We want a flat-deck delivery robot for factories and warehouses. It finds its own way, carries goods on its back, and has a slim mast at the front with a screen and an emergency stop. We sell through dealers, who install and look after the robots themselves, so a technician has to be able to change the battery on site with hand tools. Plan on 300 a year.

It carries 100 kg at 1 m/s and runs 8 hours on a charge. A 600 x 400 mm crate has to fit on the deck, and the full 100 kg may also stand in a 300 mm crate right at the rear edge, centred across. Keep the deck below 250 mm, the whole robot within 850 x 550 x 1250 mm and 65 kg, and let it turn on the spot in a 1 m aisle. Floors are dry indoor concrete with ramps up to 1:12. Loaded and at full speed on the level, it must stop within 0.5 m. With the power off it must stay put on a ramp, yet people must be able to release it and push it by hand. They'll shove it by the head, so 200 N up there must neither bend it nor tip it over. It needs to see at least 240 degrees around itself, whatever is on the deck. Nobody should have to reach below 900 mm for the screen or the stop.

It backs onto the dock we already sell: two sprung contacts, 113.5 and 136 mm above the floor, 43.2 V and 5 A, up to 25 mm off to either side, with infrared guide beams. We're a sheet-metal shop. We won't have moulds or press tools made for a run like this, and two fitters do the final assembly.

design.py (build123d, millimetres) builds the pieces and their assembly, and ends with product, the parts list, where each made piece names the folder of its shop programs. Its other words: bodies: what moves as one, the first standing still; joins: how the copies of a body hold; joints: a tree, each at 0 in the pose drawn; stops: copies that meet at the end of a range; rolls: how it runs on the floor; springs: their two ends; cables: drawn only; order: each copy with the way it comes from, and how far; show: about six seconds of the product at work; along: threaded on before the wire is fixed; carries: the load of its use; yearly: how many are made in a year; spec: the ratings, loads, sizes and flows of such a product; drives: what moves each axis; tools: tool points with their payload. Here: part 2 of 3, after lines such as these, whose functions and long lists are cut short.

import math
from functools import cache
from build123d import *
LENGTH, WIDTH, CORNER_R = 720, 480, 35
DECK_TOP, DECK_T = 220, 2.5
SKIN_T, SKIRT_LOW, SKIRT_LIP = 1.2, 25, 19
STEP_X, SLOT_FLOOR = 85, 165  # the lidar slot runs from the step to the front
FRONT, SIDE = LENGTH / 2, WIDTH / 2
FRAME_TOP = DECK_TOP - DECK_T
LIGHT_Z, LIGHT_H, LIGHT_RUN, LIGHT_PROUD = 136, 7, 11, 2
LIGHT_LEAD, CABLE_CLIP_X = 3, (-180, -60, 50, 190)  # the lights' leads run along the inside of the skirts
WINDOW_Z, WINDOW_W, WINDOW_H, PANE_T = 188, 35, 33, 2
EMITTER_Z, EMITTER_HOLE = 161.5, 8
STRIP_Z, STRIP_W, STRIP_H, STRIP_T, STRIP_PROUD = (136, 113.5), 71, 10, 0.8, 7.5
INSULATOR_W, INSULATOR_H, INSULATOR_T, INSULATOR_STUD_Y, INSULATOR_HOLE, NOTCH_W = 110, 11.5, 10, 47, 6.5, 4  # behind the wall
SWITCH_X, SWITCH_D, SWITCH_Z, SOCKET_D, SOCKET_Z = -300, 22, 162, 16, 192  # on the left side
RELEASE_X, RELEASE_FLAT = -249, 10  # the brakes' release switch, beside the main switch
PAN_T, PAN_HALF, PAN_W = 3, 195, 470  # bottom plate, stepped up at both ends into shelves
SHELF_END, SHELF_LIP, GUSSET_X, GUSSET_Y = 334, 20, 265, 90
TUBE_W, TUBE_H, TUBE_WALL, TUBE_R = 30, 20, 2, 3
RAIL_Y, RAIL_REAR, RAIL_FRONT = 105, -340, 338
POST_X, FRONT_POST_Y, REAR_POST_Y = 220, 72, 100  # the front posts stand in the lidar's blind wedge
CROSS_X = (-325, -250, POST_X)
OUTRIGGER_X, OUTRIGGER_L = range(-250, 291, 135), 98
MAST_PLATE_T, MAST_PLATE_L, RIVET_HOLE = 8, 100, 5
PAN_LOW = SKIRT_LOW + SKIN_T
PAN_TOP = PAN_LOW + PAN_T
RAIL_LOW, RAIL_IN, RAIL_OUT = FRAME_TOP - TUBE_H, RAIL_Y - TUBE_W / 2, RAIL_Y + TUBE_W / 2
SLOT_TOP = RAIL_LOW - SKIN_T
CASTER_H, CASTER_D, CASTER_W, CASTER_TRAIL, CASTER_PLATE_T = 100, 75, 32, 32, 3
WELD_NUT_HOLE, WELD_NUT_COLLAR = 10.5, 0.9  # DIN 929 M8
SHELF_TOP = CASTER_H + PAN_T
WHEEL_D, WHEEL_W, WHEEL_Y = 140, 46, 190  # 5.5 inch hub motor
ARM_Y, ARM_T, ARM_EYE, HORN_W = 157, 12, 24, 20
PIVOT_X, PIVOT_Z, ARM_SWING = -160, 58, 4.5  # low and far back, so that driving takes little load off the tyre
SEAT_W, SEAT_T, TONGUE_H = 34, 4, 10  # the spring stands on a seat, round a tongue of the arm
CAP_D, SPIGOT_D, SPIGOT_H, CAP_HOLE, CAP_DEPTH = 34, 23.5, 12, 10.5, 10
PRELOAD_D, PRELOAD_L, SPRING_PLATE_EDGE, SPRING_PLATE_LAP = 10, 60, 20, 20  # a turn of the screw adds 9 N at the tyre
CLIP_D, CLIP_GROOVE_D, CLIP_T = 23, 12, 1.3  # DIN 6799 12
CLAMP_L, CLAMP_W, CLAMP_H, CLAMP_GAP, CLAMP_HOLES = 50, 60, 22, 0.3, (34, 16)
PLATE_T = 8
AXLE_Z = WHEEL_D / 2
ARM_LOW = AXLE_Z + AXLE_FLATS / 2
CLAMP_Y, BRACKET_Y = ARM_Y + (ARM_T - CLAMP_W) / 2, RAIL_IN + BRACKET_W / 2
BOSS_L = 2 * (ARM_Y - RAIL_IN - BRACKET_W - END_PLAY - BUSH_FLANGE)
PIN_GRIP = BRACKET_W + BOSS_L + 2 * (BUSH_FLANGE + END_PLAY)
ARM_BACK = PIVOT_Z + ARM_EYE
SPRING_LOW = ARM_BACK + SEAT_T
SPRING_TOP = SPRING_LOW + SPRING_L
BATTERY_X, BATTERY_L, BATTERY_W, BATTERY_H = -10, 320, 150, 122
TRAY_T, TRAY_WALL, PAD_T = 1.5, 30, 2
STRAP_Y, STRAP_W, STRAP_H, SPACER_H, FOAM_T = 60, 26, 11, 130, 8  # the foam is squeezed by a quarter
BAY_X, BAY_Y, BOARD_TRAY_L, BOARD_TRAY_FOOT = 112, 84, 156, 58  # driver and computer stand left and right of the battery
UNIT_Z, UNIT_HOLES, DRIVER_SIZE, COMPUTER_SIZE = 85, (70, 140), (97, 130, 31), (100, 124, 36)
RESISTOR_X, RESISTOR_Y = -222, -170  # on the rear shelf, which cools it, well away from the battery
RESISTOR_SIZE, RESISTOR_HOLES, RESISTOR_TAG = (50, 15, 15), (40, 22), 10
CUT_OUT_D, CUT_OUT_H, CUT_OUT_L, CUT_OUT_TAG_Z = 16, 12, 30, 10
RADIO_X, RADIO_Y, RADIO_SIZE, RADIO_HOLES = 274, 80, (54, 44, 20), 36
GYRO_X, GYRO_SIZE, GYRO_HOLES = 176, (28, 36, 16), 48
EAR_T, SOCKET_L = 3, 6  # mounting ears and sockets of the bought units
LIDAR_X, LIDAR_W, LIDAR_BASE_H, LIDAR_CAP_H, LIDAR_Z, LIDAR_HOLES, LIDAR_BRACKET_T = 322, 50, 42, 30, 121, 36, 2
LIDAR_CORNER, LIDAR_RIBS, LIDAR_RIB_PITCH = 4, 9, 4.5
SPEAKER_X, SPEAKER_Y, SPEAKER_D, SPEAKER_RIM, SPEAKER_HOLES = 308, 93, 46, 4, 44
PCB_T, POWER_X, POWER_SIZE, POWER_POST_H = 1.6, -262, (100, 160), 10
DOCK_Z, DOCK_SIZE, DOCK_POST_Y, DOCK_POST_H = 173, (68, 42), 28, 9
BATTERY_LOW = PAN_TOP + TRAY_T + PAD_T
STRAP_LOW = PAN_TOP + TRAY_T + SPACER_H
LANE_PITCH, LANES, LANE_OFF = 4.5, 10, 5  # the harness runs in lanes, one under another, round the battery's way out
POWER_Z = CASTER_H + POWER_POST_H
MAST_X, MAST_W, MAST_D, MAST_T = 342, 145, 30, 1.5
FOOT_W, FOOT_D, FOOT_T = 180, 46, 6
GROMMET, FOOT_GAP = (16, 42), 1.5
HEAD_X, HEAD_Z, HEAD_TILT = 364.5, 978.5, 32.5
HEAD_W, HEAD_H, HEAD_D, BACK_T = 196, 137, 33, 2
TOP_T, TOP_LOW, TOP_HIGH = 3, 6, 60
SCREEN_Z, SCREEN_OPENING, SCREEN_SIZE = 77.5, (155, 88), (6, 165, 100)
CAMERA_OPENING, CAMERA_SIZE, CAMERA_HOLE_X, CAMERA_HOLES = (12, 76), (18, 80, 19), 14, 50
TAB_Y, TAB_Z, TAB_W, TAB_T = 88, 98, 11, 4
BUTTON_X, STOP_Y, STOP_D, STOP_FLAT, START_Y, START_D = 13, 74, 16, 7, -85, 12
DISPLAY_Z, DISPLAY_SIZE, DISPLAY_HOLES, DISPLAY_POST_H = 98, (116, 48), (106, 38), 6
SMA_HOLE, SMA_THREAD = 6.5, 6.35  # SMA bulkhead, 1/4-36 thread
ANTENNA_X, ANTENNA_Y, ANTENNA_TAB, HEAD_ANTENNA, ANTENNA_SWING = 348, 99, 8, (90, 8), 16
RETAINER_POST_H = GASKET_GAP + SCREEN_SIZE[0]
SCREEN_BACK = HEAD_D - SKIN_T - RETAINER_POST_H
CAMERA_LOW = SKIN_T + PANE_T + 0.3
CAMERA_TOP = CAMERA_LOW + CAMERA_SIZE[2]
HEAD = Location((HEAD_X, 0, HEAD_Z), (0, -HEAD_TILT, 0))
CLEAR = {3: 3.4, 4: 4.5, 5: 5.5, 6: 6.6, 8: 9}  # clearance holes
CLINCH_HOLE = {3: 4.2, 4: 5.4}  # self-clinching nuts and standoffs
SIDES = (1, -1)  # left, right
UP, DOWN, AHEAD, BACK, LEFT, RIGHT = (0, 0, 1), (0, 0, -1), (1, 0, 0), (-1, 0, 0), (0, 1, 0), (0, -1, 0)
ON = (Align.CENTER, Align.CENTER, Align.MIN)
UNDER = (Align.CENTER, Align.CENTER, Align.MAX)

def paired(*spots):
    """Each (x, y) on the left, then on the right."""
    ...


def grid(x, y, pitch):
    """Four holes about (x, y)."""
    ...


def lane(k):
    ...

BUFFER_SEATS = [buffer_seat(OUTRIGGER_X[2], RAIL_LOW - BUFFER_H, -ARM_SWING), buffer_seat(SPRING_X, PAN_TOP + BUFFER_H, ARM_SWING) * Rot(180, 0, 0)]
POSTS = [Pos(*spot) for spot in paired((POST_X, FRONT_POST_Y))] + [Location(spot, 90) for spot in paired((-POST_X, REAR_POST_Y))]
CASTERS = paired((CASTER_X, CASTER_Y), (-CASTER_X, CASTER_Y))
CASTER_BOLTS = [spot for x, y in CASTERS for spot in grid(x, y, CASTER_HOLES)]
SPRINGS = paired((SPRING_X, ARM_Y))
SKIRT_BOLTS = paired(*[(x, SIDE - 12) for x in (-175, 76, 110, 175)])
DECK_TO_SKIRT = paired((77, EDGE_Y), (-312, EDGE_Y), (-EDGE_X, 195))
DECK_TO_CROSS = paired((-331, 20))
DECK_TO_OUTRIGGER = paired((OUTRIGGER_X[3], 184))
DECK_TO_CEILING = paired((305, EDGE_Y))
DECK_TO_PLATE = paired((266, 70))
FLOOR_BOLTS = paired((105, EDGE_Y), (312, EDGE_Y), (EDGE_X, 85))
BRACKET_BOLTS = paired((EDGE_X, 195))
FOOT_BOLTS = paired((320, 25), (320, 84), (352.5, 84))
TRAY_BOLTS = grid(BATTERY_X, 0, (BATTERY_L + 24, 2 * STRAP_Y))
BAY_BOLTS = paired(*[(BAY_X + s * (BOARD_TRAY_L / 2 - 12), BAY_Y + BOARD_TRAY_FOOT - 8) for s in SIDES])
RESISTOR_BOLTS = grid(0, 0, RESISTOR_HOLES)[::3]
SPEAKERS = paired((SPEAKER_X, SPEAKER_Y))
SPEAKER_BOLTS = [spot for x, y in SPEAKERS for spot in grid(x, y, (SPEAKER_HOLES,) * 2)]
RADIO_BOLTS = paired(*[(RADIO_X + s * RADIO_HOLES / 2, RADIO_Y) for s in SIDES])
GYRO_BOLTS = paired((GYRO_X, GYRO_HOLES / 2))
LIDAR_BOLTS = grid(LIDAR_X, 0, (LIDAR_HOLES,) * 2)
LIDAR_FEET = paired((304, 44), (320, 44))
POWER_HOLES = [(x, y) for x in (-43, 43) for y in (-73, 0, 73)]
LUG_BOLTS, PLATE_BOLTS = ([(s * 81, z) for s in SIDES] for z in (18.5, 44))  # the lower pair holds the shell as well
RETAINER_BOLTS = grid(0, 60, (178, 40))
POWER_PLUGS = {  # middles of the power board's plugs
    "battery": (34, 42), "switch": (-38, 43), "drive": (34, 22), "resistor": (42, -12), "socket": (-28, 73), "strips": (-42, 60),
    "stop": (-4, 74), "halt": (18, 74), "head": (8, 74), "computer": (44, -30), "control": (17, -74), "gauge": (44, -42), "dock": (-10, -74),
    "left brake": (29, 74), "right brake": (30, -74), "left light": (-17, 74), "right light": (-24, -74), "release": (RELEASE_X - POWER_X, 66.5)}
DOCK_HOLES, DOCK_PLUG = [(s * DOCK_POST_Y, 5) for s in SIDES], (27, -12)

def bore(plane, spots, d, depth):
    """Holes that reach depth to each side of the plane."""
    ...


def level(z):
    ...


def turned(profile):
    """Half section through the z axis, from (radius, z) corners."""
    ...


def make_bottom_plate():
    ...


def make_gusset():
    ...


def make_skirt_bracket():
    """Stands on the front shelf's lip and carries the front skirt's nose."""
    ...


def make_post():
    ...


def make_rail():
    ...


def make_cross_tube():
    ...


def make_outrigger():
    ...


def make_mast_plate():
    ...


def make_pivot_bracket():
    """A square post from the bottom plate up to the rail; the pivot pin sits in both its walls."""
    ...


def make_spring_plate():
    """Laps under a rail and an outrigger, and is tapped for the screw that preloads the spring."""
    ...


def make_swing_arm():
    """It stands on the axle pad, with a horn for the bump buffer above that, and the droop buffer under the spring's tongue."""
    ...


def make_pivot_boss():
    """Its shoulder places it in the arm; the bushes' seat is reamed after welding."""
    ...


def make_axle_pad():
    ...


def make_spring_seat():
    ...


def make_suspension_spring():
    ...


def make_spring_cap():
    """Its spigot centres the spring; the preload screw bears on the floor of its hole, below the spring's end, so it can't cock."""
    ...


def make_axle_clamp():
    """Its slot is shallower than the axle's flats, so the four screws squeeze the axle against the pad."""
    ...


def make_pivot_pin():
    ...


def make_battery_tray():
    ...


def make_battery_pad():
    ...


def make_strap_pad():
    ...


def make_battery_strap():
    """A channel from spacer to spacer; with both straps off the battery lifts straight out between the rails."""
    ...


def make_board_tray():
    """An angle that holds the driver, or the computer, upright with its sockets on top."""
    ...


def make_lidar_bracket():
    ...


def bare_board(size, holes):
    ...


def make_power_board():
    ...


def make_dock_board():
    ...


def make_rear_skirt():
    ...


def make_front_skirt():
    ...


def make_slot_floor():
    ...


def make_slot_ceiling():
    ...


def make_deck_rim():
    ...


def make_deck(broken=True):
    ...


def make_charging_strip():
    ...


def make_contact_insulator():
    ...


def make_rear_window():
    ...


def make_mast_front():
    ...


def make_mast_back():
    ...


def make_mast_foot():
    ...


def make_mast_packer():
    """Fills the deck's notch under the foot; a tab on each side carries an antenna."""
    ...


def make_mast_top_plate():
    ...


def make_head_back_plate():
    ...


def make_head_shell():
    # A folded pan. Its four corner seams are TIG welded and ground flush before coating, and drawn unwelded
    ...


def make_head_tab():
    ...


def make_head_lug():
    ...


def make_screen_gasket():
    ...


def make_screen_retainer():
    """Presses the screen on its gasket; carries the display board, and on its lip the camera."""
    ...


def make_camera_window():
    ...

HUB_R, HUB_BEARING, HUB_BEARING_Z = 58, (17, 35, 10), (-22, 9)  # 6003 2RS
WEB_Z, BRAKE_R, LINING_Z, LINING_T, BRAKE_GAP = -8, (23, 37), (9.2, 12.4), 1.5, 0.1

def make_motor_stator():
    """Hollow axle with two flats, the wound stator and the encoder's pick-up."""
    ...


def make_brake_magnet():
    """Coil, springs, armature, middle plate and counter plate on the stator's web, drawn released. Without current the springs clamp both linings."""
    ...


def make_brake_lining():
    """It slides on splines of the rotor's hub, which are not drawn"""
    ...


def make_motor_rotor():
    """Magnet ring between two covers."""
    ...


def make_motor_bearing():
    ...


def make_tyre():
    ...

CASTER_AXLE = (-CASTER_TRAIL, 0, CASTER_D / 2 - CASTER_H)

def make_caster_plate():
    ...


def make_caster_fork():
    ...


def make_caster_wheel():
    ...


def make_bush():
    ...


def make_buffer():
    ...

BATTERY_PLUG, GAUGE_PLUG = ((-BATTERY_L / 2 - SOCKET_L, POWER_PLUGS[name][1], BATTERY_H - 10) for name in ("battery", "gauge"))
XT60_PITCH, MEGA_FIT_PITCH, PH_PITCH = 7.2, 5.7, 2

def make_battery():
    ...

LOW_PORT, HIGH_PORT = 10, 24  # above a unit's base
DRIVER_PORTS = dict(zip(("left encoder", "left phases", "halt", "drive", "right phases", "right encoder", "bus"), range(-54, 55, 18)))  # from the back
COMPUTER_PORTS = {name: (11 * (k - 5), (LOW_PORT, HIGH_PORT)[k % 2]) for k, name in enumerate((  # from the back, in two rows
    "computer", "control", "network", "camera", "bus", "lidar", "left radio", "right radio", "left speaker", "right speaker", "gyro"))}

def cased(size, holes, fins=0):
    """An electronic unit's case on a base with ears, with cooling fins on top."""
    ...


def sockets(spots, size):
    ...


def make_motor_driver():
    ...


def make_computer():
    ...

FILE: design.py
@cache
def make_braking_resistor():
    length, _, height = RESISTOR_SIZE
    with BuildPart() as resistor:
        Box(*RESISTOR_SIZE, align=ON)
        fillet(resistor.edges().filter_by(Axis.X).group_by(Axis.Z)[-1], 4)
        with Locations(*RESISTOR_BOLTS):
            Box(length - RESISTOR_HOLES[0], 8, EAR_T, align=ON)
        with Locations(Location((0, 0, height / 2), (0, 90, 0))):
            Cylinder(1.5, length + 2 * RESISTOR_TAG)
        bore(Plane.XY, RESISTOR_BOLTS, CLEAR[3], EAR_T)
    return resistor.part


@cache
def make_thermal_cut_out():
    """A bimetal switch on the resistor's back, wired in series with it."""
    with BuildPart() as switch:
        Cylinder(CUT_OUT_D / 2, CUT_OUT_H, align=ON)
        with Locations((0, 0, CUT_OUT_TAG_Z)):
            Box(CUT_OUT_L, 6.3, 0.8)  # 6.3 flat tabs
    return switch.part


RADIO_THREADS = [(s * RADIO_HOLES / 2, 0) for s in SIDES]


@cache
def make_radio():
    with BuildPart() as radio:
        Box(*RADIO_SIZE, align=ON)
        sockets([(s * 14, -RADIO_SIZE[1] / 2, LOW_PORT) for s in SIDES], (10, 2 * SOCKET_L, 8))
        bore(Plane.XY, RADIO_THREADS, 3, 7)
    return radio.part


@cache
def make_gyro():
    with BuildPart() as gyro:
        cased(GYRO_SIZE, paired((0, GYRO_HOLES / 2)))
        sockets([(0, 0, GYRO_SIZE[2])], (8, 12, 2 * SOCKET_L))
    return gyro.part


@cache
def make_lidar():
    top = LIDAR_BASE_H + LIDAR_CAP_H
    with BuildPart() as lidar:
        with BuildSketch():
            RectangleRounded(LIDAR_W, LIDAR_W, LIDAR_CORNER)
        extrude(amount=LIDAR_BASE_H)
        with Locations((LIDAR_W / 2, 0, LIDAR_BASE_H / 2)), GridLocations(0, LIDAR_RIB_PITCH, 1, LIDAR_RIBS):  # cooling ribs down its front
            Box(7, LIDAR_RIB_PITCH / 2, LIDAR_BASE_H, mode=Mode.SUBTRACT)
        revolve(turned([(0, LIDAR_BASE_H), (20, LIDAR_BASE_H), (20, LIDAR_BASE_H + 3), (19, LIDAR_BASE_H + 3), (22, top - 5), (22, top), (0, top)]), Axis.Z)
        sockets([(-LIDAR_W / 2, 0, 14)], (2 * SOCKET_L, 14, 14))
        bore(Plane.XY, grid(0, 0, (LIDAR_HOLES,) * 2), 3, 6)
    return lidar.part


@cache
def make_speaker():
    rim = SPEAKER_D / 2
    with BuildPart() as speaker:
        with BuildSketch():
            RectangleRounded(2 * (rim + SPEAKER_RIM), 2 * (rim + SPEAKER_RIM), 5)
        extrude(amount=-4)
        bore(Plane.XY, grid(0, 0, (SPEAKER_HOLES,) * 2), 3, 4)
        revolve(turned([(0, -4), (rim, -4), (15, -11), (15, -19), (0, -19)]), Axis.Z)
        revolve(turned([(0, 0), (rim - 1, 0), (7, -6), (0, -4)]), Axis.Z, mode=Mode.SUBTRACT)
        sockets([(-15, 0, -15)], (2 * SOCKET_L, 8, 6))
    return speaker.part


LIGHT_BODY_R = CORNER_R - SKIN_T - 4


@cache
def make_light_strip():
    """About the centre of a corner: a lens that stands out through the slot, and a wider body behind the wall."""
    with BuildSketch(Plane.XZ) as section:
        with Locations((LIGHT_BODY_R, 0)):
            Rectangle(8, LIGHT_H + 6)
        with Locations((CORNER_R + LIGHT_PROUD - 5, 0)):
            RectangleRounded(10, LIGHT_H, 2.5)
    with BuildPart() as light:
        revolve(section.sketch, Axis.Z, 90)
        extrude(section.sketch, 2 * LIGHT_RUN, dir=RIGHT)
        extrude(Rot(0, 0, 90) * section.sketch, 2 * LIGHT_RUN, dir=BACK)
        Box(4 * CORNER_R, (CORNER_R - SKIN_T + LIGHT_RUN - 0.4) * math.sqrt(2), 20, rotation=(0, 0, 45), mode=Mode.INTERSECT)
    return light.part


@cache
def make_touchscreen():
    with BuildPart() as screen:
        Box(*SCREEN_SIZE, align=(Align.MIN, Align.CENTER, Align.CENTER))
    return screen.part


@cache
def make_display_board():
    """Parts on +z; its sockets face the head's lower end, -y."""
    with BuildPart() as board:
        extrude(bare_board(DISPLAY_SIZE, grid(0, 0, DISPLAY_HOLES)), PCB_T)
        with Locations((0, 6, PCB_T)):
            Box(40, 28, 7, align=ON)
        sockets([(0, -DISPLAY_SIZE[1] / 2, PCB_T + 4)], (26, 2 * SOCKET_L, 8))
        sockets([(35, -DISPLAY_SIZE[1] / 2 + 3, PCB_T + 1)], (24, SOCKET_L, 2))
        sockets([(DISPLAY_SIZE[0] / 2 - 3, y, PCB_T + 2) for y in (-8, 8)], (SOCKET_L, 8, 4))
    return board.part


@cache
def make_depth_camera():
    with BuildPart() as camera:
        with BuildSketch():
            RectangleRounded(*CAMERA_SIZE[:2], 4)
        extrude(amount=CAMERA_SIZE[2])
        bore(Plane.XY, [(0, y) for y in (-27, -8, 27)], 8, 1.5)  # lenses and projector
        sockets([(0, -CAMERA_SIZE[1] / 2, 10)], (9, 2 * SOCKET_L, 6))
        bore(level(CAMERA_SIZE[2]), paired((CAMERA_HOLE_X - HEAD_D / 2, CAMERA_HOLES / 2)), 3, 6)
    return camera.part


@cache
def make_emitter():
    with BuildPart() as emitter:
        Cylinder(2.5, 8.6, align=ON)
        fillet(emitter.edges().sort_by(Axis.Z)[-1], 2.4)
        Cylinder(2.9, 1, align=ON)
        with Locations((1.27, 0), (-1.27, 0)):
            Cylinder(0.3, 3, align=UNDER)
    return emitter.part


STOP_L, START_L, SWITCH_L, SOCKET_BODY_L = 24, 18, 32, 18  # behind the panel


def panel_part(d, length, front, edge):
    """A threaded barrel below z = 0, and a turned front of (radius, z) corners with a rounded edge."""
    with BuildPart() as part:
        revolve(turned([(0, -length), (d / 2, -length), (d / 2, 0), *front, (0, front[-1][1])]), Axis.Z)
        fillet(part.edges().filter_by(GeomType.CIRCLE).sort_by(Axis.Z)[-1], edge)
    return part.part


@cache
def make_stop_button():
    with BuildPart() as button:
        add(panel_part(STOP_D, STOP_L, [(10.2, 0), (10.2, 7), (11.7, 7), (11.7, 17)], 4))
        with Locations((STOP_FLAT, 0)):
            Box(STOP_D, STOP_D, STOP_L, align=(Align.MIN, Align.CENTER, Align.MAX), mode=Mode.SUBTRACT)
    return button.part


@cache
def make_ring_nut():
    """Slotted for the switch maker's tube key."""
    with BuildPart() as ring:
        add(sleeve(STOP_D, 19, 4))
        with Locations((0, 0, 4)):
            Box(20, 2.5, 1.5, align=UNDER, mode=Mode.SUBTRACT)
    return ring.part


@cache
def make_start_button():
    return panel_part(START_D, START_L, [(8.5, 0), (8.5, 1), (6.5, 2.2), (5, 2.2), (5, 3.5)], 1)


@cache
def make_main_switch():
    return panel_part(SWITCH_D, SWITCH_L, [(13, 0), (13, 1), (11, 2), (9, 2), (9, 3)], 0.6)


@cache
def make_release_switch():
    """A turned knob in a collar, so that a knock can't work it."""
    with BuildPart() as switch:
        add(panel_part(SWITCH_D, SWITCH_L, [(14, 0), (14, 6)], 1))
        with Locations((0, 0, 1)):
            Cylinder(11.5, 5, align=ON, mode=Mode.SUBTRACT)
            Box(21, 5, 5, align=ON)
        with Locations((RELEASE_FLAT, 0)):
            Box(SWITCH_D, SWITCH_D, SWITCH_L, align=(Align.MIN, Align.CENTER, Align.MAX), mode=Mode.SUBTRACT)
    return switch.part


@cache
def make_charging_socket():
    return panel_part(SOCKET_D, SOCKET_BODY_L, [(10, 0), (10, 1.5), (8, 1.5), (8, 3)], 0.6)


@cache
def make_antenna_socket():
    """Its flange bears on z = 0, inside the panel."""
    with BuildPart() as socket:
        with BuildSketch():
            RegularPolygon(4, 6, major_radius=False)
        extrude(amount=-2)
        revolve(turned([(0, -6), (2, -6), (2, -1), (SMA_THREAD / 2, -1), (SMA_THREAD / 2, 8.5), (0, 8.5)]), Axis.Z)
    return socket.part


PLUG_H, ELBOW_Z, ELBOW_L, ELBOW_TILT = 7.5, 12, 3.5, 6
KNUCKLE = Location((0, 0, ELBOW_Z), (0, -ELBOW_TILT, 0)) * Pos(ELBOW_L, 0)


@cache
def make_antenna_plug():
    with BuildPart() as plug:
        Cylinder(4.2, PLUG_H, align=ON)
        bore(Plane.XY, [(0, 0)], SMA_THREAD, 5.5)
    return plug.part


@cache
def make_antenna_elbow():
    with BuildPart() as elbow:
        Cylinder(4.2, PLUG_H, align=ON)
        Cylinder(2.8, ELBOW_Z, align=ON)
        with Locations(KNUCKLE):
            Box(ELBOW_L + 3.2, 6.4, 6.4, align=(Align.MAX, Align.CENTER, Align.CENTER))
        bore(Plane.XY, [(0, 0)], SMA_THREAD, 5.5)
    return elbow.part


def whip(profile, tip):
    with BuildPart() as part:
        revolve(turned([(0, 0), *profile, (0, profile[-1][1])]), Axis.Z)
        fillet(part.edges().filter_by(GeomType.CIRCLE).sort_by(Axis.Z)[-1], tip)
    return part.part


@cache
def make_antenna_whip():
    return whip([(3.2, 0), (3.2, 4), (4.5, 8), (4.4, 20), (2.8, 46)], 2.4)


@cache
def make_antenna_rod():
    return whip([(3.8, 0), (3.5, 43)], 1.5)


@cache
def make_grommet():
    grip = DECK_T + MAST_PLATE_T
    with BuildPart() as grommet:
        for margin, top, high in ((3.5, 1.5, 1.5), (0, 0, grip), (1.6, -grip, 1)):  # flange, neck and snap lip
            with BuildSketch(level(top)):
                SlotOverall(GROMMET[1] + margin, GROMMET[0] + margin, rotation=90)
                SlotOverall(GROMMET[1] - 3, GROMMET[0] - 3, rotation=90, mode=Mode.SUBTRACT)
            extrude(amount=-high)
    return grommet.part


# ---------------------------------------------------------------- standard parts

KEY = {3: 2, 4: 2.5, 5: 3, 6: 4, 8: 5}
LUG_T, LUG_L, BUSH_THREAD, FLANGE_NUT_H = 0.8, 16, 5.5, 4.6
RIVET_L, RIVET_SHANK, SPACER_STUD = 9, 4, 8


def hexagon(flats, z=0):
    with BuildSketch(level(z)) as outline:
        RegularPolygon(flats / 2, 6, major_radius=False)
    return outline.sketch


@cache
def button_screw(d, length):
    across, high = {3: (5.7, 1.65), 4: (7.6, 2.2), 5: (9.5, 2.75), 6: (10.5, 3.3), 8: (14, 4.4)}[d]
    with BuildPart() as screw:
        with BuildSketch(Plane.XZ):
            with BuildLine():
                Polyline((across / 4, high), (0, high), (0, -length), (d / 2, -length), (d / 2, 0), (across / 2, 0), (across / 2, 0.15 * high))
                RadiusArc((across / 4, high), (across / 2, 0.15 * high), 0.6 * across)
            make_face()
        revolve(axis=Axis.Z)
        extrude(hexagon(KEY[d], high), -0.6 * high, mode=Mode.SUBTRACT)
    return screw.part


@cache
def sunk_screw(d, length):
    with BuildPart() as screw:
        revolve(turned([(0, 0), (1.12 * d, 0), (d / 2, -0.62 * d), (d / 2, -length), (0, -length)]), Axis.Z)
        extrude(hexagon(KEY[d]), -0.37 * d, mode=Mode.SUBTRACT)
    return screw.part


@cache
def cap_screw(length):
    with BuildPart() as screw:
        revolve(turned([(0, 6), (5, 6), (5, 0), (3, 0), (3, -length), (0, -length)]), Axis.Z)
        extrude(hexagon(5, 6), -3.3, mode=Mode.SUBTRACT)
    return screw.part


@cache
def make_preload_screw():
    r = PRELOAD_D / 2
    with BuildPart() as screw:
        revolve(turned([(0, 0), (r, 0), (r, 0.6 - PRELOAD_L), (r - 0.6, -PRELOAD_L), (0, -PRELOAD_L)]), Axis.Z)
        extrude(hexagon(5), -6, mode=Mode.SUBTRACT)
    return screw.part


@cache
def nut(d, flats, high, flange=0):
    with BuildPart() as part:
        extrude(hexagon(flats), high)
        if flange:
            Cylinder(flange / 2, 0.8, align=ON)
        bore(Plane.XY, [(0, 0)], d, high)
    return part.part


@cache
def make_weld_nut():
    with BuildPart() as part:
        add(nut(8, 14, 6.5 - WELD_NUT_COLLAR))
        add(Pos(0, 0, -WELD_NUT_COLLAR) * sleeve(8, WELD_NUT_HOLE - 0.1, WELD_NUT_COLLAR))
    return part.part


@cache
def make_spacer():
    with BuildPart() as spacer:
        extrude(hexagon(7), SPACER_H)
        Cylinder(2, SPACER_STUD, align=UNDER)
        bore(level(SPACER_H), [(0, 0)], 4, SPACER_STUD + 2)
    return spacer.part


@cache
def clinch_nut(d):
    across, high = {3: (6.3, 1.5), 4: (7.9, 2)}[d]
    with BuildPart() as part:
        revolve(turned([(d / 2, -0.9), (CLINCH_HOLE[d] / 2, -0.9), (CLINCH_HOLE[d] / 2, 0), (across / 2, 0), (across / 2, high), (d / 2, high)]), Axis.Z)
    return part.part


@cache
def make_rivet_nut():
    r = RIVET_HOLE / 2
    with BuildPart() as part:  # the bulge that setting raises under the wall is left out
        revolve(turned([(1.8, 0), (r + 0.5, 0), (r, -0.5), (r, -RIVET_L), (1.5, -RIVET_L), (1.5, -RIVET_SHANK), (1.8, -RIVET_SHANK)]), Axis.Z)
    return part.part


@cache
def sleeve(d, across, high):
    with BuildPart() as part:
        Cylinder(across / 2, high, align=ON)
        bore(Plane.XY, [(0, 0)], d, high)
    return part.part


@cache
def stud(d, length, flange=0):
    with BuildPart() as part:
        Cylinder(d / 2, length, align=ON)
        if flange:
            Cylinder(flange / 2, 0.8, align=ON)
    return part.part


@cache
def weld_bush(length):
    with BuildPart() as bush:
        add(stud(5, length, 6.5))
        bore(level(length), [(0, 0)], 3, BUSH_THREAD)
    return bush.part


@cache
def make_clip():
    with BuildPart() as clip:
        Cylinder(CLIP_D / 2, CLIP_T, align=ON)
        bore(Plane.XY, [(0, 0)], CLIP_GROOVE_D, CLIP_T)
        Box(CLIP_D, CLIP_GROOVE_D - 2, 2 * CLIP_T, align=(Align.MIN, Align.CENTER, Align.CENTER), mode=Mode.SUBTRACT)
    return clip.part


@cache
def make_cable_clip():
    with BuildPart() as clip:
        Box(16, 16, 1.5, align=ON)
        Box(8, 8, 7, align=ON)
        with Locations((0, 0, 4)):
            Box(8, 5.5, 4, mode=Mode.SUBTRACT)
    return clip.part


@cache
def cable_clamp(width, d, z):
    """Grips cables of diameter d that run along x, side by side, at height z."""
    with BuildPart() as clamp:
        Box(12, width + 4, 1.5, align=ON)
        Box(5, width + 4, z + d / 2 + 1.5, align=ON)
        with Locations((0, 0, z)):
            Box(5, width, d, mode=Mode.SUBTRACT)
    return clamp.part


@cache
def make_ring_lug():
    with BuildPart() as lug:
        Cylinder(5, LUG_T, align=ON)
        Box(LUG_L, 4, LUG_T, align=(Align.MIN, Align.CENTER, Align.MIN))
        with Locations(Location((LUG_L - 4, 0, 2.3), (0, 90, 0))):
            Cylinder(2.2, 8)
        bore(Plane.XY, [(0, 0)], 4.3, LUG_T)
    return lug.part


# ---------------------------------------------------------------- where each copy sits

def aim(point, way=UP, x_dir=None):
    """A place at point whose z axis points that way."""
    return Plane(point, x_dir=x_dir, z_dir=way).location


def row(spots, z, way=UP):
    return [aim((x, y, z), way) for x, y in spots]


def head_row(spots, x, way):
    return [HEAD * aim((x, y, z), way) for y, z in spots]


def on_arms(x, y, z):
    """A place on the left arm, then the same on the right, turned about."""
    return [Location((x, s * y, z), (0, 0, 90 - 90 * s)) for s in SIDES]


def on_head_top(y, below=0, way=UP):
    return [HEAD * aim((BUTTON_X, y, HEAD_H - below), way, LEFT)]


WALL = SKIN_T - FRONT  # inner face of the rear wall
MOTORS = [aim((0, s * WHEEL_Y, AXLE_Z), (0, s, 0), AHEAD) for s in SIDES]
BOSSES = [aim((PIVOT_X, s * ARM_Y, PIVOT_Z), (0, s, 0)) for s in SIDES]
PINS = [aim((PIVOT_X, s * (RAIL_IN + PIN_GRIP), PIVOT_Z), (0, -s, 0), DOWN) for s in SIDES]
ARMS = [Pos(0, s * ARM_Y) for s in SIDES]
UNITS = [aim((BAY_X, s * (BAY_Y + TRAY_T), UNIT_Z), (0, s, 0), UP) for s in SIDES]
RESISTOR = aim((RESISTOR_X, RESISTOR_Y, SHELF_TOP), UP, LEFT)
POST_BACK, LOOM_Z = POST_X - TUBE_H / 2, lane((LANES - 1) / 2)
MOTOR_LEAD_X, MOTOR_LEAD_Y = 20, 102
DOCK = aim((WALL + DOCK_POST_H + PCB_T, 0, DOCK_Z), BACK, RIGHT)
DISPLAY = HEAD * aim((SCREEN_BACK - DISPLAY_POST_H, 0, DISPLAY_Z), BACK, RIGHT)
SMA = [*row(paired((ANTENNA_X, ANTENNA_Y)), DECK_TOP), HEAD * aim((0, -HEAD_ANTENNA[0], HEAD_ANTENNA[1]), BACK, DOWN) * Rot(0, 0, -ANTENNA_SWING)]
SMA_PANEL, SMA_NUT_H = (DECK_T, DECK_T, BACK_T), 1.6
INSULATOR_BACK = WALL + INSULATOR_T
LUG_SEAT = INSULATOR_BACK + FLANGE_NUT_H  # the lug is clamped between two nuts, so no plastic carries its contact force
INSULATOR_STUDS = [(s * INSULATOR_STUD_Y, z) for z in STRIP_Z for s in SIDES]

AT = {
    "Gusset": [Location((e * (PAN_HALF + PAN_T), s * GUSSET_Y, CASTER_H), (0, 0, 90 - 90 * e)) for e in SIDES for s in SIDES],
    "Post": [Pos(0, 0, SHELF_TOP) * at for at in POSTS],
    "Rail": row(paired((RAIL_REAR, RAIL_Y)), RAIL_LOW + TUBE_H / 2),
    "Cross tube": row([(x, 0) for x in CROSS_X], RAIL_LOW + TUBE_H / 2),
    "Outrigger": [Location((x, s * RAIL_OUT, RAIL_LOW + TUBE_H / 2), (0, 0, 90 - 90 * s)) for x in OUTRIGGER_X for s in SIDES],
    "Weld nut": row(CASTER_BOLTS, SHELF_TOP),
    "Pan nut": row(SKIRT_BOLTS, PAN_TOP),
    "Underside nut": row(TRAY_BOLTS + BAY_BOLTS + GYRO_BOLTS, PAN_LOW, DOWN),
    "Resistor nut": [RESISTOR * at for at in row(RESISTOR_BOLTS, -PAN_T, DOWN)],
    "Resistor screw": [RESISTOR * at for at in row(RESISTOR_BOLTS, EAR_T)],
    "Lidar bracket nut": row(LIDAR_FEET, SHELF_TOP + LIDAR_BRACKET_T),
    "Caster": row(CASTERS, CASTER_H),
    "Caster screw": row(CASTER_BOLTS, CASTER_H - CASTER_PLATE_T, DOWN),
    "Bush": [boss * aim((0, 0, k * BOSS_L / 2), (0, 0, k)) for boss in BOSSES for k in SIDES],
    "Clamp screw": row([spot for s in SIDES for spot in grid(0, s * CLAMP_Y, CLAMP_HOLES)], ARM_LOW + PLATE_T),
    "Buffer": [arm * seat for arm in ARMS for seat in BUFFER_SEATS],
    "Spring plate": [Location((x, y, RAIL_LOW - PLATE_T / 2), (90 - 90 * s, 0, 0)) for (x, y), s in zip(SPRINGS, SIDES)],
    "Preload screw": row(SPRINGS, SPRING_TOP + SEAT_T - CAP_DEPTH + PRELOAD_L),
    "Preload nut": row(SPRINGS, RAIL_LOW),
    "Strap spacer": row(TRAY_BOLTS, PAN_TOP + TRAY_T),
    "Strap screw": row(TRAY_BOLTS, STRAP_LOW + TRAY_T),
    "Board tray screw": row(BAY_BOLTS, PAN_TOP + TRAY_T),
    "Tray clinch nut": [unit * at for unit in UNITS for at in row(grid(0, 0, UNIT_HOLES), -TRAY_T, DOWN)],
    "Unit screw": [unit * at for unit in UNITS for at in row(grid(0, 0, UNIT_HOLES), EAR_T)],
    "Trunk clamp": [*[aim((PIVOT_X, s * RAIL_IN, LOOM_Z), (0, -s, 0), AHEAD) for s in SIDES], *[aim((POST_BACK, s * (FRONT_POST_Y - 6), LOOM_Z), BACK, LEFT) for s in SIDES]],
    "Radio screw": row(RADIO_BOLTS, CASTER_H, DOWN),
    "Gyro screw": row(GYRO_BOLTS, PAN_TOP + EAR_T),
    "Lidar screw": row(LIDAR_BOLTS, LIDAR_Z - LIDAR_BRACKET_T, DOWN),
    "Lidar bracket screw": row(LIDAR_FEET, CASTER_H, DOWN),
    "Power board standoff": row([(POWER_X + x, y) for x, y in POWER_HOLES], CASTER_H),
    "Power board screw": row([(POWER_X + x, y) for x, y in POWER_HOLES], POWER_Z + PCB_T),
    "Skirt screw": row(SKIRT_BOLTS, SKIRT_LOW, DOWN),
    "Rear clinch nut": row(DECK_TO_SKIRT, FRAME_TOP - SKIN_T, DOWN),
    "Front clinch nut": row(FLOOR_BOLTS, SLOT_FLOOR - 2 * SKIN_T, DOWN),
    "Floor screw": row(FLOOR_BOLTS, SLOT_FLOOR),
    "Speaker screw": row(SPEAKER_BOLTS, SLOT_FLOOR),
    "Light strip": [Location((e * (FRONT - CORNER_R), s * (SIDE - CORNER_R), LIGHT_Z), (0, 0, math.degrees(math.atan2(s, e)) - 45)) for e in SIDES for s in SIDES],
    "Cable clip": [aim((x, s * (SIDE - SKIN_T), LIGHT_Z - LIGHT_LEAD), (0, -s, 0), AHEAD) for s in SIDES for x in CABLE_CLIP_X],
    "Ceiling spacer": row(DECK_TO_CEILING, RAIL_LOW),
    "Ceiling screw": row(DECK_TO_CEILING, SLOT_TOP, DOWN),
    "Deck screw": row(DECK_TO_SKIRT + DECK_TO_CEILING + DECK_TO_PLATE, DECK_TOP),
    "Rivet nut": row(DECK_TO_CROSS + DECK_TO_OUTRIGGER, FRAME_TOP),
    "Insulator stud": [aim((WALL, y, z), AHEAD) for y, z in INSULATOR_STUDS],
    "Insulator nut": [aim((INSULATOR_BACK, y, z), AHEAD) for y, z in INSULATOR_STUDS],
    "Dock board bush": [aim((WALL, y, DOCK_Z + z), AHEAD) for y, z in DOCK_HOLES],
    "Dock board screw": [aim((WALL + DOCK_POST_H + PCB_T, y, DOCK_Z + z), AHEAD) for y, z in DOCK_HOLES],
    "Mast screw": row(FOOT_BOLTS, DECK_TOP + FOOT_T),

    "Head clinch nut": head_row(PLATE_BOLTS, BACK_T, AHEAD),
    "Head screw": head_row(PLATE_BOLTS, -TOP_T, BACK),
    "Shell lug screw": head_row(LUG_BOLTS, -TOP_T, BACK),
    "Shell screw": head_row([(s * TAB_Y, TAB_Z) for s in SIDES], 0, BACK),
    "Retainer bush": head_row(RETAINER_BOLTS, HEAD_D - SKIN_T, BACK),
    "Retainer screw": head_row(RETAINER_BOLTS, SCREEN_BACK - SKIN_T, BACK),
    "Display standoff": head_row(grid(0, DISPLAY_Z, DISPLAY_HOLES), SCREEN_BACK, BACK),
    "Display screw": head_row(grid(0, DISPLAY_Z, DISPLAY_HOLES), SCREEN_BACK - DISPLAY_POST_H - PCB_T, BACK),
    "Camera screw": [HEAD * at for at in row(paired((CAMERA_HOLE_X, CAMERA_HOLES / 2)), CAMERA_TOP + SKIN_T)],
}

if __name__ == "__main__":
    assembly = Compound(children=[
        Location() * make_bottom_plate(),  # Bottom plate-1
        *[at * make_gusset() for at in AT["Gusset"]],  # Gusset
        *[at * make_post() for at in AT["Post"]],  # Post
        *[at * make_rail() for at in AT["Rail"]],  # Rail
        *[at * make_cross_tube() for at in AT["Cross tube"]],  # Cross tube
        *[at * make_outrigger() for at in AT["Outrigger"]],  # Outrigger
        Pos(0, 0, FRAME_TOP - MAST_PLATE_T) * make_mast_plate(),  # Mast plate-1
        *[at * make_pivot_bracket() for at in row(paired((PIVOT_X, BRACKET_Y)), 0)],  # Pivot bracket
        *[at * make_spring_plate() for at in AT["Spring plate"]],  # Spring plate
        *[at * make_weld_nut() for at in AT["Weld nut"]],  # Weld nut
        *[at * clinch_nut(4) for at in AT["Pan nut"]],  # Pan nut
        *[at * clinch_nut(4) for at in AT["Underside nut"]],  # Underside nut
        *[Pos(0, y) * make_skirt_bracket() for _, y in BRACKET_BOLTS],  # Skirt bracket
        *[at * clinch_nut(3) for at in row(BRACKET_BOLTS, SLOT_FLOOR - 2 * SKIN_T - PAN_T, DOWN)],  # Skirt bracket nut
        *[at * make_caster_plate() for at in AT["Caster"]],  # Caster plate
        *[at * make_caster_fork() for at in AT["Caster"]],  # Caster fork
        *[at * aim(CASTER_AXLE, LEFT) * make_caster_wheel() for at in AT["Caster"]],  # Caster wheel
        *[at * button_screw(8, 16) for at in AT["Caster screw"]],  # Caster screw
        *[at * make_swing_arm() for at in ARMS],  # Swing arm
        *[at * make_pivot_boss() for at in BOSSES],  # Pivot boss
        *[at * make_axle_pad() for at in on_arms(0, CLAMP_Y, ARM_LOW)],  # Axle pad
        *[at * make_spring_seat() for at in row(SPRINGS, ARM_BACK)],  # Spring seat
        *[at * make_suspension_spring() for at in row(SPRINGS, SPRING_LOW)],  # Suspension spring
        *[at * make_spring_cap() for at in row(SPRINGS, SPRING_TOP)],  # Spring cap
        *[at * make_preload_screw() for at in AT["Preload screw"]],  # Preload screw
        *[at * nut(PRELOAD_D, 16, 8.4) for at in AT["Preload nut"]],  # Preload nut
        *[at * make_bush() for at in AT["Bush"]],  # Bush
        *[at * make_pivot_pin() for at in PINS],  # Pivot pin
        *[at * Pos(0, 0, PIN_GRIP) * make_clip() for at in PINS],  # Pin clip
        *[at * make_axle_clamp() for at in on_arms(0, CLAMP_Y, ARM_LOW - CLAMP_GAP)],  # Axle clamp
        *[at * cap_screw(25) for at in AT["Clamp screw"]],  # Clamp screw
        *[at * make_motor_stator() for at in MOTORS],  # Motor stator
        *[at * make_motor_rotor() for at in MOTORS],  # Motor rotor
        *[at * Pos(0, 0, z) * make_motor_bearing() for at in MOTORS for z in HUB_BEARING_Z],  # Motor bearing
        *[at * make_tyre() for at in MOTORS],  # Tyre
        *[at * make_brake_magnet() for at in MOTORS],  # Brake magnet
        *[at * Pos(0, 0, z) * make_brake_lining() for at in MOTORS for z in LINING_Z],  # Brake lining
        *[at * make_buffer() for at in AT["Buffer"]],  # Buffer
        Pos(BATTERY_X, 0, PAN_TOP) * make_battery_tray(),  # Battery tray-1
        *[at * make_spacer() for at in AT["Strap spacer"]],  # Strap spacer
        Pos(BATTERY_X, 0, PAN_TOP + TRAY_T) * make_battery_pad(),  # Battery pad-1
        Pos(BATTERY_X, 0, BATTERY_LOW) * make_battery(),  # Battery-1
        *[at * make_battery_strap() for at in row(paired((BATTERY_X, STRAP_Y)), STRAP_LOW)],  # Battery strap
        *[at * make_strap_pad() for at in row(paired((BATTERY_X, STRAP_Y)), STRAP_LOW - FOAM_T)],  # Strap pad
        *[at * button_screw(4, 8) for at in AT["Strap screw"]],  # Strap screw
        *[at * make_board_tray() for at in on_arms(BAY_X, 0, 0)],  # Board tray
        *[at * button_screw(4, 8) for at in AT["Board tray screw"]],  # Board tray screw
        *[at * clinch_nut(4) for at in AT["Tray clinch nut"]],  # Tray clinch nut
        UNITS[0] * make_motor_driver(),  # Motor driver-1
        UNITS[1] * make_computer(),  # Computer-1
        *[at * button_screw(4, 8) for at in AT["Unit screw"]],  # Unit screw
        RESISTOR * make_braking_resistor(),  # Braking resistor-1
        RESISTOR * Pos(0, 0, RESISTOR_SIZE[2]) * make_thermal_cut_out(),  # Thermal cut-out-1
        *[at * clinch_nut(3) for at in AT["Resistor nut"]],  # Resistor nut
        *[at * button_screw(3, 8) for at in AT["Resistor screw"]],  # Resistor screw
        *[at * cable_clamp(2 * LANE_PITCH + 1, 5, LANE_OFF) for at in row(paired((MOTOR_LEAD_X, MOTOR_LEAD_Y)), RAIL_LOW, DOWN)],  # Motor lead clamp
        *[at * cable_clamp(LANES * LANE_PITCH + 0.5, 5, LANE_OFF) for at in AT["Trunk clamp"]],  # Trunk clamp
        Pos(RADIO_X, RADIO_Y, SHELF_TOP) * make_radio(),  # Router-1
        Location((RADIO_X, -RADIO_Y, SHELF_TOP), (0, 0, 180)) * make_radio(),  # Call radio-1
        *[at * button_screw(3, 8) for at in AT["Radio screw"]],  # Radio screw
        Pos(GYRO_X, 0, PAN_TOP) * make_gyro(),  # Orientation sensor-1
        *[at * button_screw(4, 10) for at in AT["Gyro screw"]],  # Gyro screw
        Location() * make_lidar_bracket(),  # Lidar bracket-1
        *[at * clinch_nut(4) for at in AT["Lidar bracket nut"]],  # Lidar bracket nut
        Pos(LIDAR_X, 0, LIDAR_Z) * make_lidar(),  # Lidar-1
        *[at * button_screw(3, 6) for at in AT["Lidar screw"]],  # Lidar screw
        *[at * button_screw(4, 8) for at in AT["Lidar bracket screw"]],  # Lidar bracket screw
        Pos(POWER_X, 0, POWER_Z) * make_power_board(),  # Power board-1
        *[at * sleeve(3, CLINCH_HOLE[3], POWER_POST_H) for at in AT["Power board standoff"]],  # Power board standoff
        *[at * button_screw(3, 6) for at in AT["Power board screw"]],  # Power board screw
        Location() * make_rear_skirt(),  # Rear skirt-1
        Location() * make_front_skirt(),  # Front skirt-1
        *[at * button_screw(4, 8) for at in AT["Skirt screw"]],  # Skirt screw
        *[at * clinch_nut(3) for at in AT["Rear clinch nut"]],  # Rear clinch nut
        *[at * clinch_nut(3) for at in AT["Front clinch nut"]],  # Front clinch nut
        *[at * make_light_strip() for at in AT["Light strip"]],  # Light strip
        *[at * make_cable_clip() for at in AT["Cable clip"]],  # Cable clip
        Location() * make_slot_floor(),  # Slot floor-1
        *[at * button_screw(3, 6) for at in AT["Floor screw"]],  # Floor screw
        *[at * button_screw(3, 8) for at in row(BRACKET_BOLTS, SLOT_FLOOR)],  # Skirt bracket screw
        *[at * make_speaker() for at in row(SPEAKERS, SLOT_FLOOR - SKIN_T)],  # Speaker
        *[at * button_screw(3, 6) for at in AT["Speaker screw"]],  # Speaker screw
        Pos(0, 0, SLOT_TOP) * make_slot_ceiling(),  # Slot ceiling-1
        Pos(0, 0, SLOT_TOP) * make_deck_rim(),  # Deck rim-1
        *[at * nut(3, 5.5, TUBE_H) for at in AT["Ceiling spacer"]],  # Ceiling spacer
        *[at * button_screw(3, 6) for at in AT["Ceiling screw"]],  # Ceiling screw
        Pos(0, 0, DECK_TOP) * make_deck(),  # Deck-1
        *[at * sunk_screw(3, 8) for at in AT["Deck screw"]],  # Deck screw
        *[at * make_rivet_nut() for at in AT["Rivet nut"]],  # Rivet nut
        *[at * Pos(0, 0, DECK_T) * sunk_screw(3, 12) for at in AT["Rivet nut"]],  # Frame screw
        *[Pos(-FRONT, 0, z) * make_contact_insulator() for z in STRIP_Z],  # Contact insulator
        *[Pos(-FRONT, 0, z) * make_charging_strip() for z in STRIP_Z],  # Charging strip
        *[aim((STRIP_T - STRIP_PROUD - FRONT, 0, z), AHEAD) * stud(4, 30, 5.5) for z in STRIP_Z],  # Strip stud
        *[aim((INSULATOR_BACK, 0, z), AHEAD) * nut(4, 7, FLANGE_NUT_H, 10) for z in STRIP_Z],  # Strip nut
        *[aim((LUG_SEAT, 0, z), AHEAD, LEFT) * make_ring_lug() for z in STRIP_Z],  # Ring lug
        *[aim((LUG_SEAT + LUG_T, 0, z), AHEAD) * nut(4, 7, 3.2) for z in STRIP_Z],  # Lug nut
        *[at * stud(4, 16, 5.5) for at in AT["Insulator stud"]],  # Insulator stud
        *[at * nut(4, 7, FLANGE_NUT_H, 10) for at in AT["Insulator nut"]],  # Insulator nut
        aim((WALL, 0, WINDOW_Z), AHEAD, LEFT) * make_rear_window(),  # Rear window-1
        DOCK * make_dock_board(),  # Dock board-1
        DOCK * Pos(0, EMITTER_Z - DOCK_Z, PCB_T) * make_emitter(),  # Emitter-1
        *[at * weld_bush(DOCK_POST_H) for at in AT["Dock board bush"]],  # Dock board bush
        *[at * button_screw(3, 6) for at in AT["Dock board screw"]],  # Dock board screw
        aim((SWITCH_X, SIDE, SWITCH_Z), LEFT) * make_main_switch(),  # Main switch-1
        aim((SWITCH_X, SIDE - SKIN_T, SWITCH_Z), RIGHT) * nut(SWITCH_D, 25, 3),  # Main switch nut-1
        aim((RELEASE_X, SIDE, SWITCH_Z), LEFT, UP) * make_release_switch(),  # Release switch-1
        aim((RELEASE_X, SIDE - SKIN_T, SWITCH_Z), RIGHT) * nut(SWITCH_D, 25, 3),  # Release switch nut-1
        aim((SWITCH_X, SIDE, SOCKET_Z), LEFT) * make_charging_socket(),  # Charging socket-1
        aim((SWITCH_X, SIDE - SKIN_T, SOCKET_Z), RIGHT) * nut(SOCKET_D, 19, 3),  # Charging socket nut-1
        Pos(0, 0, FRAME_TOP) * make_mast_packer(),  # Mast packer-1
        Pos(MAST_X, 0, DECK_TOP) * make_grommet(),  # Grommet-1
        Pos(0, 0, DECK_TOP) * make_mast_foot(),  # Mast foot-1
        Pos(MAST_X, 0, DECK_TOP + FOOT_T) * make_mast_front(),  # Mast front-1
        Pos(MAST_X, 0, DECK_TOP + FOOT_T) * make_mast_back(),  # Mast back-1
        HEAD * make_mast_top_plate(),  # Mast top plate-1
        *[at * sunk_screw(4, 16) for at in AT["Mast screw"]],  # Mast screw
        HEAD * make_head_back_plate(),  # Head back plate-1
        *[at * clinch_nut(4) for at in AT["Head clinch nut"]],  # Head clinch nut
        *[at * button_screw(4, 8) for at in AT["Head screw"]],  # Head screw
        HEAD * make_head_shell(),  # Head shell-1
        *[HEAD * Location((0, 0, TAB_Z), (turn, 0, 0)) * make_head_tab() for turn in (0, 180)],  # Head tab
        *[HEAD * Location((0, 0, LUG_BOLTS[0][1]), (turn, 0, 0)) * make_head_lug() for turn in (0, 180)],  # Head lug
        *[at * button_screw(4, 10) for at in AT["Shell lug screw"]],  # Shell lug screw
        *[at * button_screw(3, 6) for at in AT["Shell screw"]],  # Shell screw
        *[at * weld_bush(RETAINER_POST_H) for at in AT["Retainer bush"]],  # Retainer bush
        HEAD * aim((HEAD_D - SKIN_T, 0, SCREEN_Z), BACK, RIGHT) * make_screen_gasket(),  # Screen gasket-1
        HEAD * Pos(SCREEN_BACK, 0, SCREEN_Z) * make_touchscreen(),  # Touchscreen-1
        HEAD * make_screen_retainer(),  # Screen retainer-1
        *[at * button_screw(3, 6) for at in AT["Retainer screw"]],  # Retainer screw
        *[at * sleeve(3, CLINCH_HOLE[3], DISPLAY_POST_H) for at in AT["Display standoff"]],  # Display standoff
        DISPLAY * make_display_board(),  # Display board-1
        *[at * button_screw(3, 6) for at in AT["Display screw"]],  # Display screw
        HEAD * Pos(HEAD_D / 2, 0, SKIN_T) * make_camera_window(),  # Camera window-1
        HEAD * Pos(HEAD_D / 2, 0, CAMERA_LOW) * make_depth_camera(),  # Depth camera-1
        *[at * button_screw(3, 6) for at in AT["Camera screw"]],  # Camera screw
        *[at * make_stop_button() for at in on_head_top(STOP_Y)],  # Stop button
        *[at * make_ring_nut() for at in on_head_top(STOP_Y, SKIN_T, DOWN)],  # Stop button nut
        *[at * make_start_button() for at in on_head_top(START_Y)],  # Start button
        *[at * nut(START_D, 14, 2.5) for at in on_head_top(START_Y, SKIN_T, DOWN)],  # Start button nut
        *[at * Pos(0, 0, -t) * make_antenna_socket() for at, t in zip(SMA, SMA_PANEL)],  # Antenna socket
        *[at * nut(SMA_THREAD, 8, SMA_NUT_H) for at in SMA],  # Antenna nut
        *[at * Pos(0, 0, SMA_NUT_H) * make_antenna_plug() for at in SMA[:2]],  # Antenna plug
        SMA[2] * Pos(0, 0, SMA_NUT_H) * make_antenna_elbow(),  # Antenna elbow-1
        SMA[0] * Pos(0, 0, SMA_NUT_H + PLUG_H) * make_antenna_whip(),  # Antenna whip-1
        SMA[2] * Pos(0, 0, SMA_NUT_H) * KNUCKLE * Rot(0, 90, 0) * make_antenna_whip(),  # Antenna whip-2
        SMA[1] * Pos(0, 0, SMA_NUT_H + PLUG_H) * make_antenna_rod(),  # Antenna rod-1
    ])


# ---------------------------------------------------------------- harness

def cable(d, corners, finish="black rubber", carried=(), body="frame"):
    """A cable along straight runs through the corners, bent to a radius of about 3.4 d. The points whose numbers are in carried ride on body."""
    corners = [Vector(c) for c in corners]
    ways = [(b - a).normalized() for a, b in zip(corners, corners[1:])]
    points = [(corners[0], ways[0])]
    for corner, before, after in zip(corners[1:], ways, ways[1:]):
        lead = 3.4 * d * math.tan(math.radians(before.get_angle(after)) / 2)
        if (corner - before * lead - points[-1][0]).dot(before) > 1:
            points.append((corner - before * lead, before))
        points.append((corner + after * lead, after))
    if (corners[-1] - points[-1][0]).dot(ways[-1]) > 1:
        points.append((corners[-1], ways[-1]))
    else:
        points[-1] = (corners[-1], ways[-1])
    return {"d": d, "finish": finish, "through": [[body if k in carried else "frame", list(p), list(w)] for k, (p, w) in enumerate(points)]}


def plug(name, high, shift=0):
    """Corners of a lead that rises from a plug of the power board to that height."""
    x, y = POWER_PLUGS[name]
    return [(POWER_X + x + shift, y, POWER_Z + PCB_T), (POWER_X + x + shift, y, high)]


def in_head(*points):
    return [(HEAD * Pos(*p)).position for p in points]


def trunk(name, s, k, shift=0):
    """Corners from a plug of the power board into lane k, on the inner side of the left (1) or right (-1) rail."""
    return [*plug(name, lane(k), shift), (-PAN_HALF - 5, s * TRUNK_Y, lane(k))]


def port(name, high):
    """Corners of a lead that rises from a socket of the computer to that height."""
    along, off = COMPUTER_PORTS[name]
    x, y = BAY_X + along, -BAY_Y - TRAY_T - off
    return [(x, y, UNIT_Z + COMPUTER_SIZE[0] / 2 + SOCKET_L), (x, y, high)]


def to_driver(name, high, shift=0):
    """Corners of a lead that comes down from that height into a socket of the driver."""
    x = BAY_X + DRIVER_PORTS[name] + shift
    return [(x, DRIVER_Y, high), (x, DRIVER_Y, UNIT_Z + DRIVER_SIZE[0] / 2 + SOCKET_L)]


def across(start, end, k):
    """Corners of lane k behind the front posts, from one y to another."""
    return [(POST_BACK - LANE_OFF, y, lane(k)) for y in (start, end)]


def forward(name, y, k):
    """Corners from a socket of the computer, along lane k and round the post to y."""
    rise = port(name, lane(k))
    return [*rise, *across(rise[0][1], y, k)]


def up_the_mast(y, k, x):
    """Corners from lane k between the front posts, over the slot's ceiling and up the mast, to depth x in the head."""
    tilt = math.radians(HEAD_TILT)
    return [(240, y, lane(k)), (268, y, RAIL_LOW + 5), (MAST_X, y, RAIL_LOW + 5), (MAST_X, y, HEAD_Z + (x + (HEAD_X - MAST_X) * math.cos(tilt)) / math.sin(tilt))]


TRUNK_Y, DRIVER_Y = RAIL_IN - LANE_OFF, BAY_Y + TRAY_T + LOW_PORT
DISPLAY_FACE = SCREEN_BACK - DISPLAY_POST_H - PCB_T
DISPLAY_LOW = DISPLAY_Z - DISPLAY_SIZE[1] / 2
RADIO_PORT = (RADIO_Y - RADIO_SIZE[1] / 2 - SOCKET_L, SHELF_TOP + LOW_PORT)
LIGHT_END = (FRONT - CORNER_R - LIGHT_RUN - 3.6, SIDE - CORNER_R + LIGHT_BODY_R)
RED, BLACK, GREY, BLUE, YELLOW = "red rubber", "black rubber", "grey rubber", "blue rubber", "yellow rubber"

cables = []
for s, colour, k in zip(SIDES, (RED, BLACK), (4, 5)):  # plus, then minus: 12 AWG silicone wire to battery, driver and main switch
    pin = -s * XT60_PITCH / 2
    high = BATTERY_LOW + BATTERY_PLUG[2] - pin
    cables.append(cable(3.4, [*plug("battery", high, pin), (BATTERY_X + BATTERY_PLUG[0], BATTERY_PLUG[1], high)], colour))
    cables.append(cable(3.4, [*trunk("drive", 1, k, pin), (BAY_X - 25 - pin, TRUNK_Y, lane(k)), *to_driver("drive", lane(k), -pin)], colour))
    cables.append(cable(3.4, [*plug("switch", SWITCH_Z, s * MEGA_FIT_PITCH / 2), (SWITCH_X + s * MEGA_FIT_PITCH / 2, SIDE - SWITCH_L, SWITCH_Z)], RED))
    cables.append(cable(2.4, [*plug("socket", SOCKET_Z, -2 * s), (SWITCH_X - 2 * s, RAIL_OUT, SOCKET_Z), (SWITCH_X - 2 * s, SIDE - SOCKET_BODY_L, SOCKET_Z)], colour))
# The braking resistor and its cut-out are in series; their leads pass between the right rear post and the pivot bracket.
TAG_Y, TAG_Z, TAB_HIGH = RESISTOR_SIZE[0] / 2 + RESISTOR_TAG, SHELF_TOP + RESISTOR_SIZE[2] / 2, SHELF_TOP + RESISTOR_SIZE[2] + CUT_OUT_TAG_Z
for shift, high, y, z in ((-4, 141, RESISTOR_Y + CUT_OUT_L / 2, TAB_HIGH), (4, 137, RESISTOR_Y + TAG_Y, TAG_Z)):
    cables.append(cable(2.4, [*plug("resistor", high, shift), (-PAN_HALF, -24, high), (-PAN_HALF, -112, high), (RESISTOR_X, y + 10, z), (RESISTOR_X, y, z)], "white rubber"))
y = RESISTOR_Y - TAG_Y
cables.append(cable(2.4, [(RESISTOR_X, *spot) for spot in ((RESISTOR_Y - CUT_OUT_L / 2, TAB_HIGH), (y - 10, TAB_HIGH), (y - 10, TAG_Z), (y, TAG_Z))], "white rubber"))
for s, side in zip(SIDES, ("left", "right")):
    # Phases, encoder and brake leave the hollow axle side by side, and rise in slack loops beside the battery.
    for d, name, k, (x, z), bow_x, rise_x, colour in ((5, "phases", 0, (2.5, 0.5), 22, -10, BLACK), (4, "encoder", 1, (-2, 2.2), -45, -25, GREY)):
        y, name = s * (MOTOR_LEAD_Y + (0.5 - k) * LANE_PITCH), f"{side} {name}"
        loop = [(x, s * CLAMP_Y, AXLE_Z + z), (x, s * BAY_Y, AXLE_Z + z), (bow_x, s * BAY_Y, 112), (rise_x, y, 150), (rise_x, y, lane(0))]
        if s > 0:
            onward = [(BAY_X + DRIVER_PORTS[name], y, lane(0)), *to_driver(name, lane(7))]
        else:
            onward = [*[(40, y, lane(0)), (60, y, lane(k))][:2 * k], *across(y, DRIVER_Y, k), *to_driver(name, lane(k))]
        cables.append(cable(d, loop + onward, colour, (0, 1), side + " arm"))
    x, z = -1.6, AXLE_Z - 2.8
    cables.append(cable(3, [(x, s * CLAMP_Y, z), (x, s * TRUNK_Y, z), (-80, s * TRUNK_Y, z), (-60, s * TRUNK_Y, lane(7)), *trunk(side + " brake", s, 7)[::-1]], RED, (0, 1), side + " arm"))
    x, y = LIGHT_END
    for core, colour in zip(SIDES, (RED, BLACK)):  # to the rear light, and on from it to the front one
        high, low = LIGHT_Z + LIGHT_LEAD + core, LIGHT_Z - LIGHT_LEAD + core
        cables.append(cable(1.5, [*plug(side + " light", high, core * PH_PITCH / 2), (-295, s * RAIL_Y, high), (-295, s * y, high), (-x, s * y, high)], colour))
        cables.append(cable(1.5, [(-x, s * y, low), (x, s * y, low)], colour))
    low = SLOT_FLOOR - 16
    cables.append(cable(3, [*forward(side + " speaker", s * 50, 8 + (s < 0)), (226, s * 50, lane(8 + (s < 0))), (245, s * 50, low), (262, s * SPEAKER_Y, low),
                            (SPEAKER_X - 15 - SOCKET_L, s * SPEAKER_Y, low)], RED))
    x, y, k = RADIO_X - 14, s * 32, 6 + (s < 0)
    cables.append(cable(4, [*forward(side + " radio", y, k), (x, y, lane(k)), (x, y, RADIO_PORT[1]), (x, s * RADIO_PORT[0], RADIO_PORT[1])]))
    cables.append(cable(1.8, [(RADIO_X + 14, s * RADIO_PORT[0], RADIO_PORT[1]), (RADIO_X + 14, s * 40, RADIO_PORT[1]), (264, s * 30, 150), (264, s * 30, RAIL_LOW + 4), (300, s * 30, RAIL_LOW + 4),
                              (ANTENNA_X, s * 70, RAIL_LOW + 4), (ANTENNA_X, s * ANTENNA_Y, RAIL_LOW + 4), (ANTENNA_X, s * ANTENNA_Y, FRAME_TOP - 6)]))
for name, k, colour in (("control", 4, BLUE), ("computer", 5, RED)):
    cables.append(cable(4, [*trunk(name, -1, k), (25, -TRUNK_Y, lane(k)), *port(name, lane(k))[::-1]], colour))
LUG_X, GAUGE_Z = LUG_SEAT + 2.3, BATTERY_LOW + GAUGE_PLUG[2]
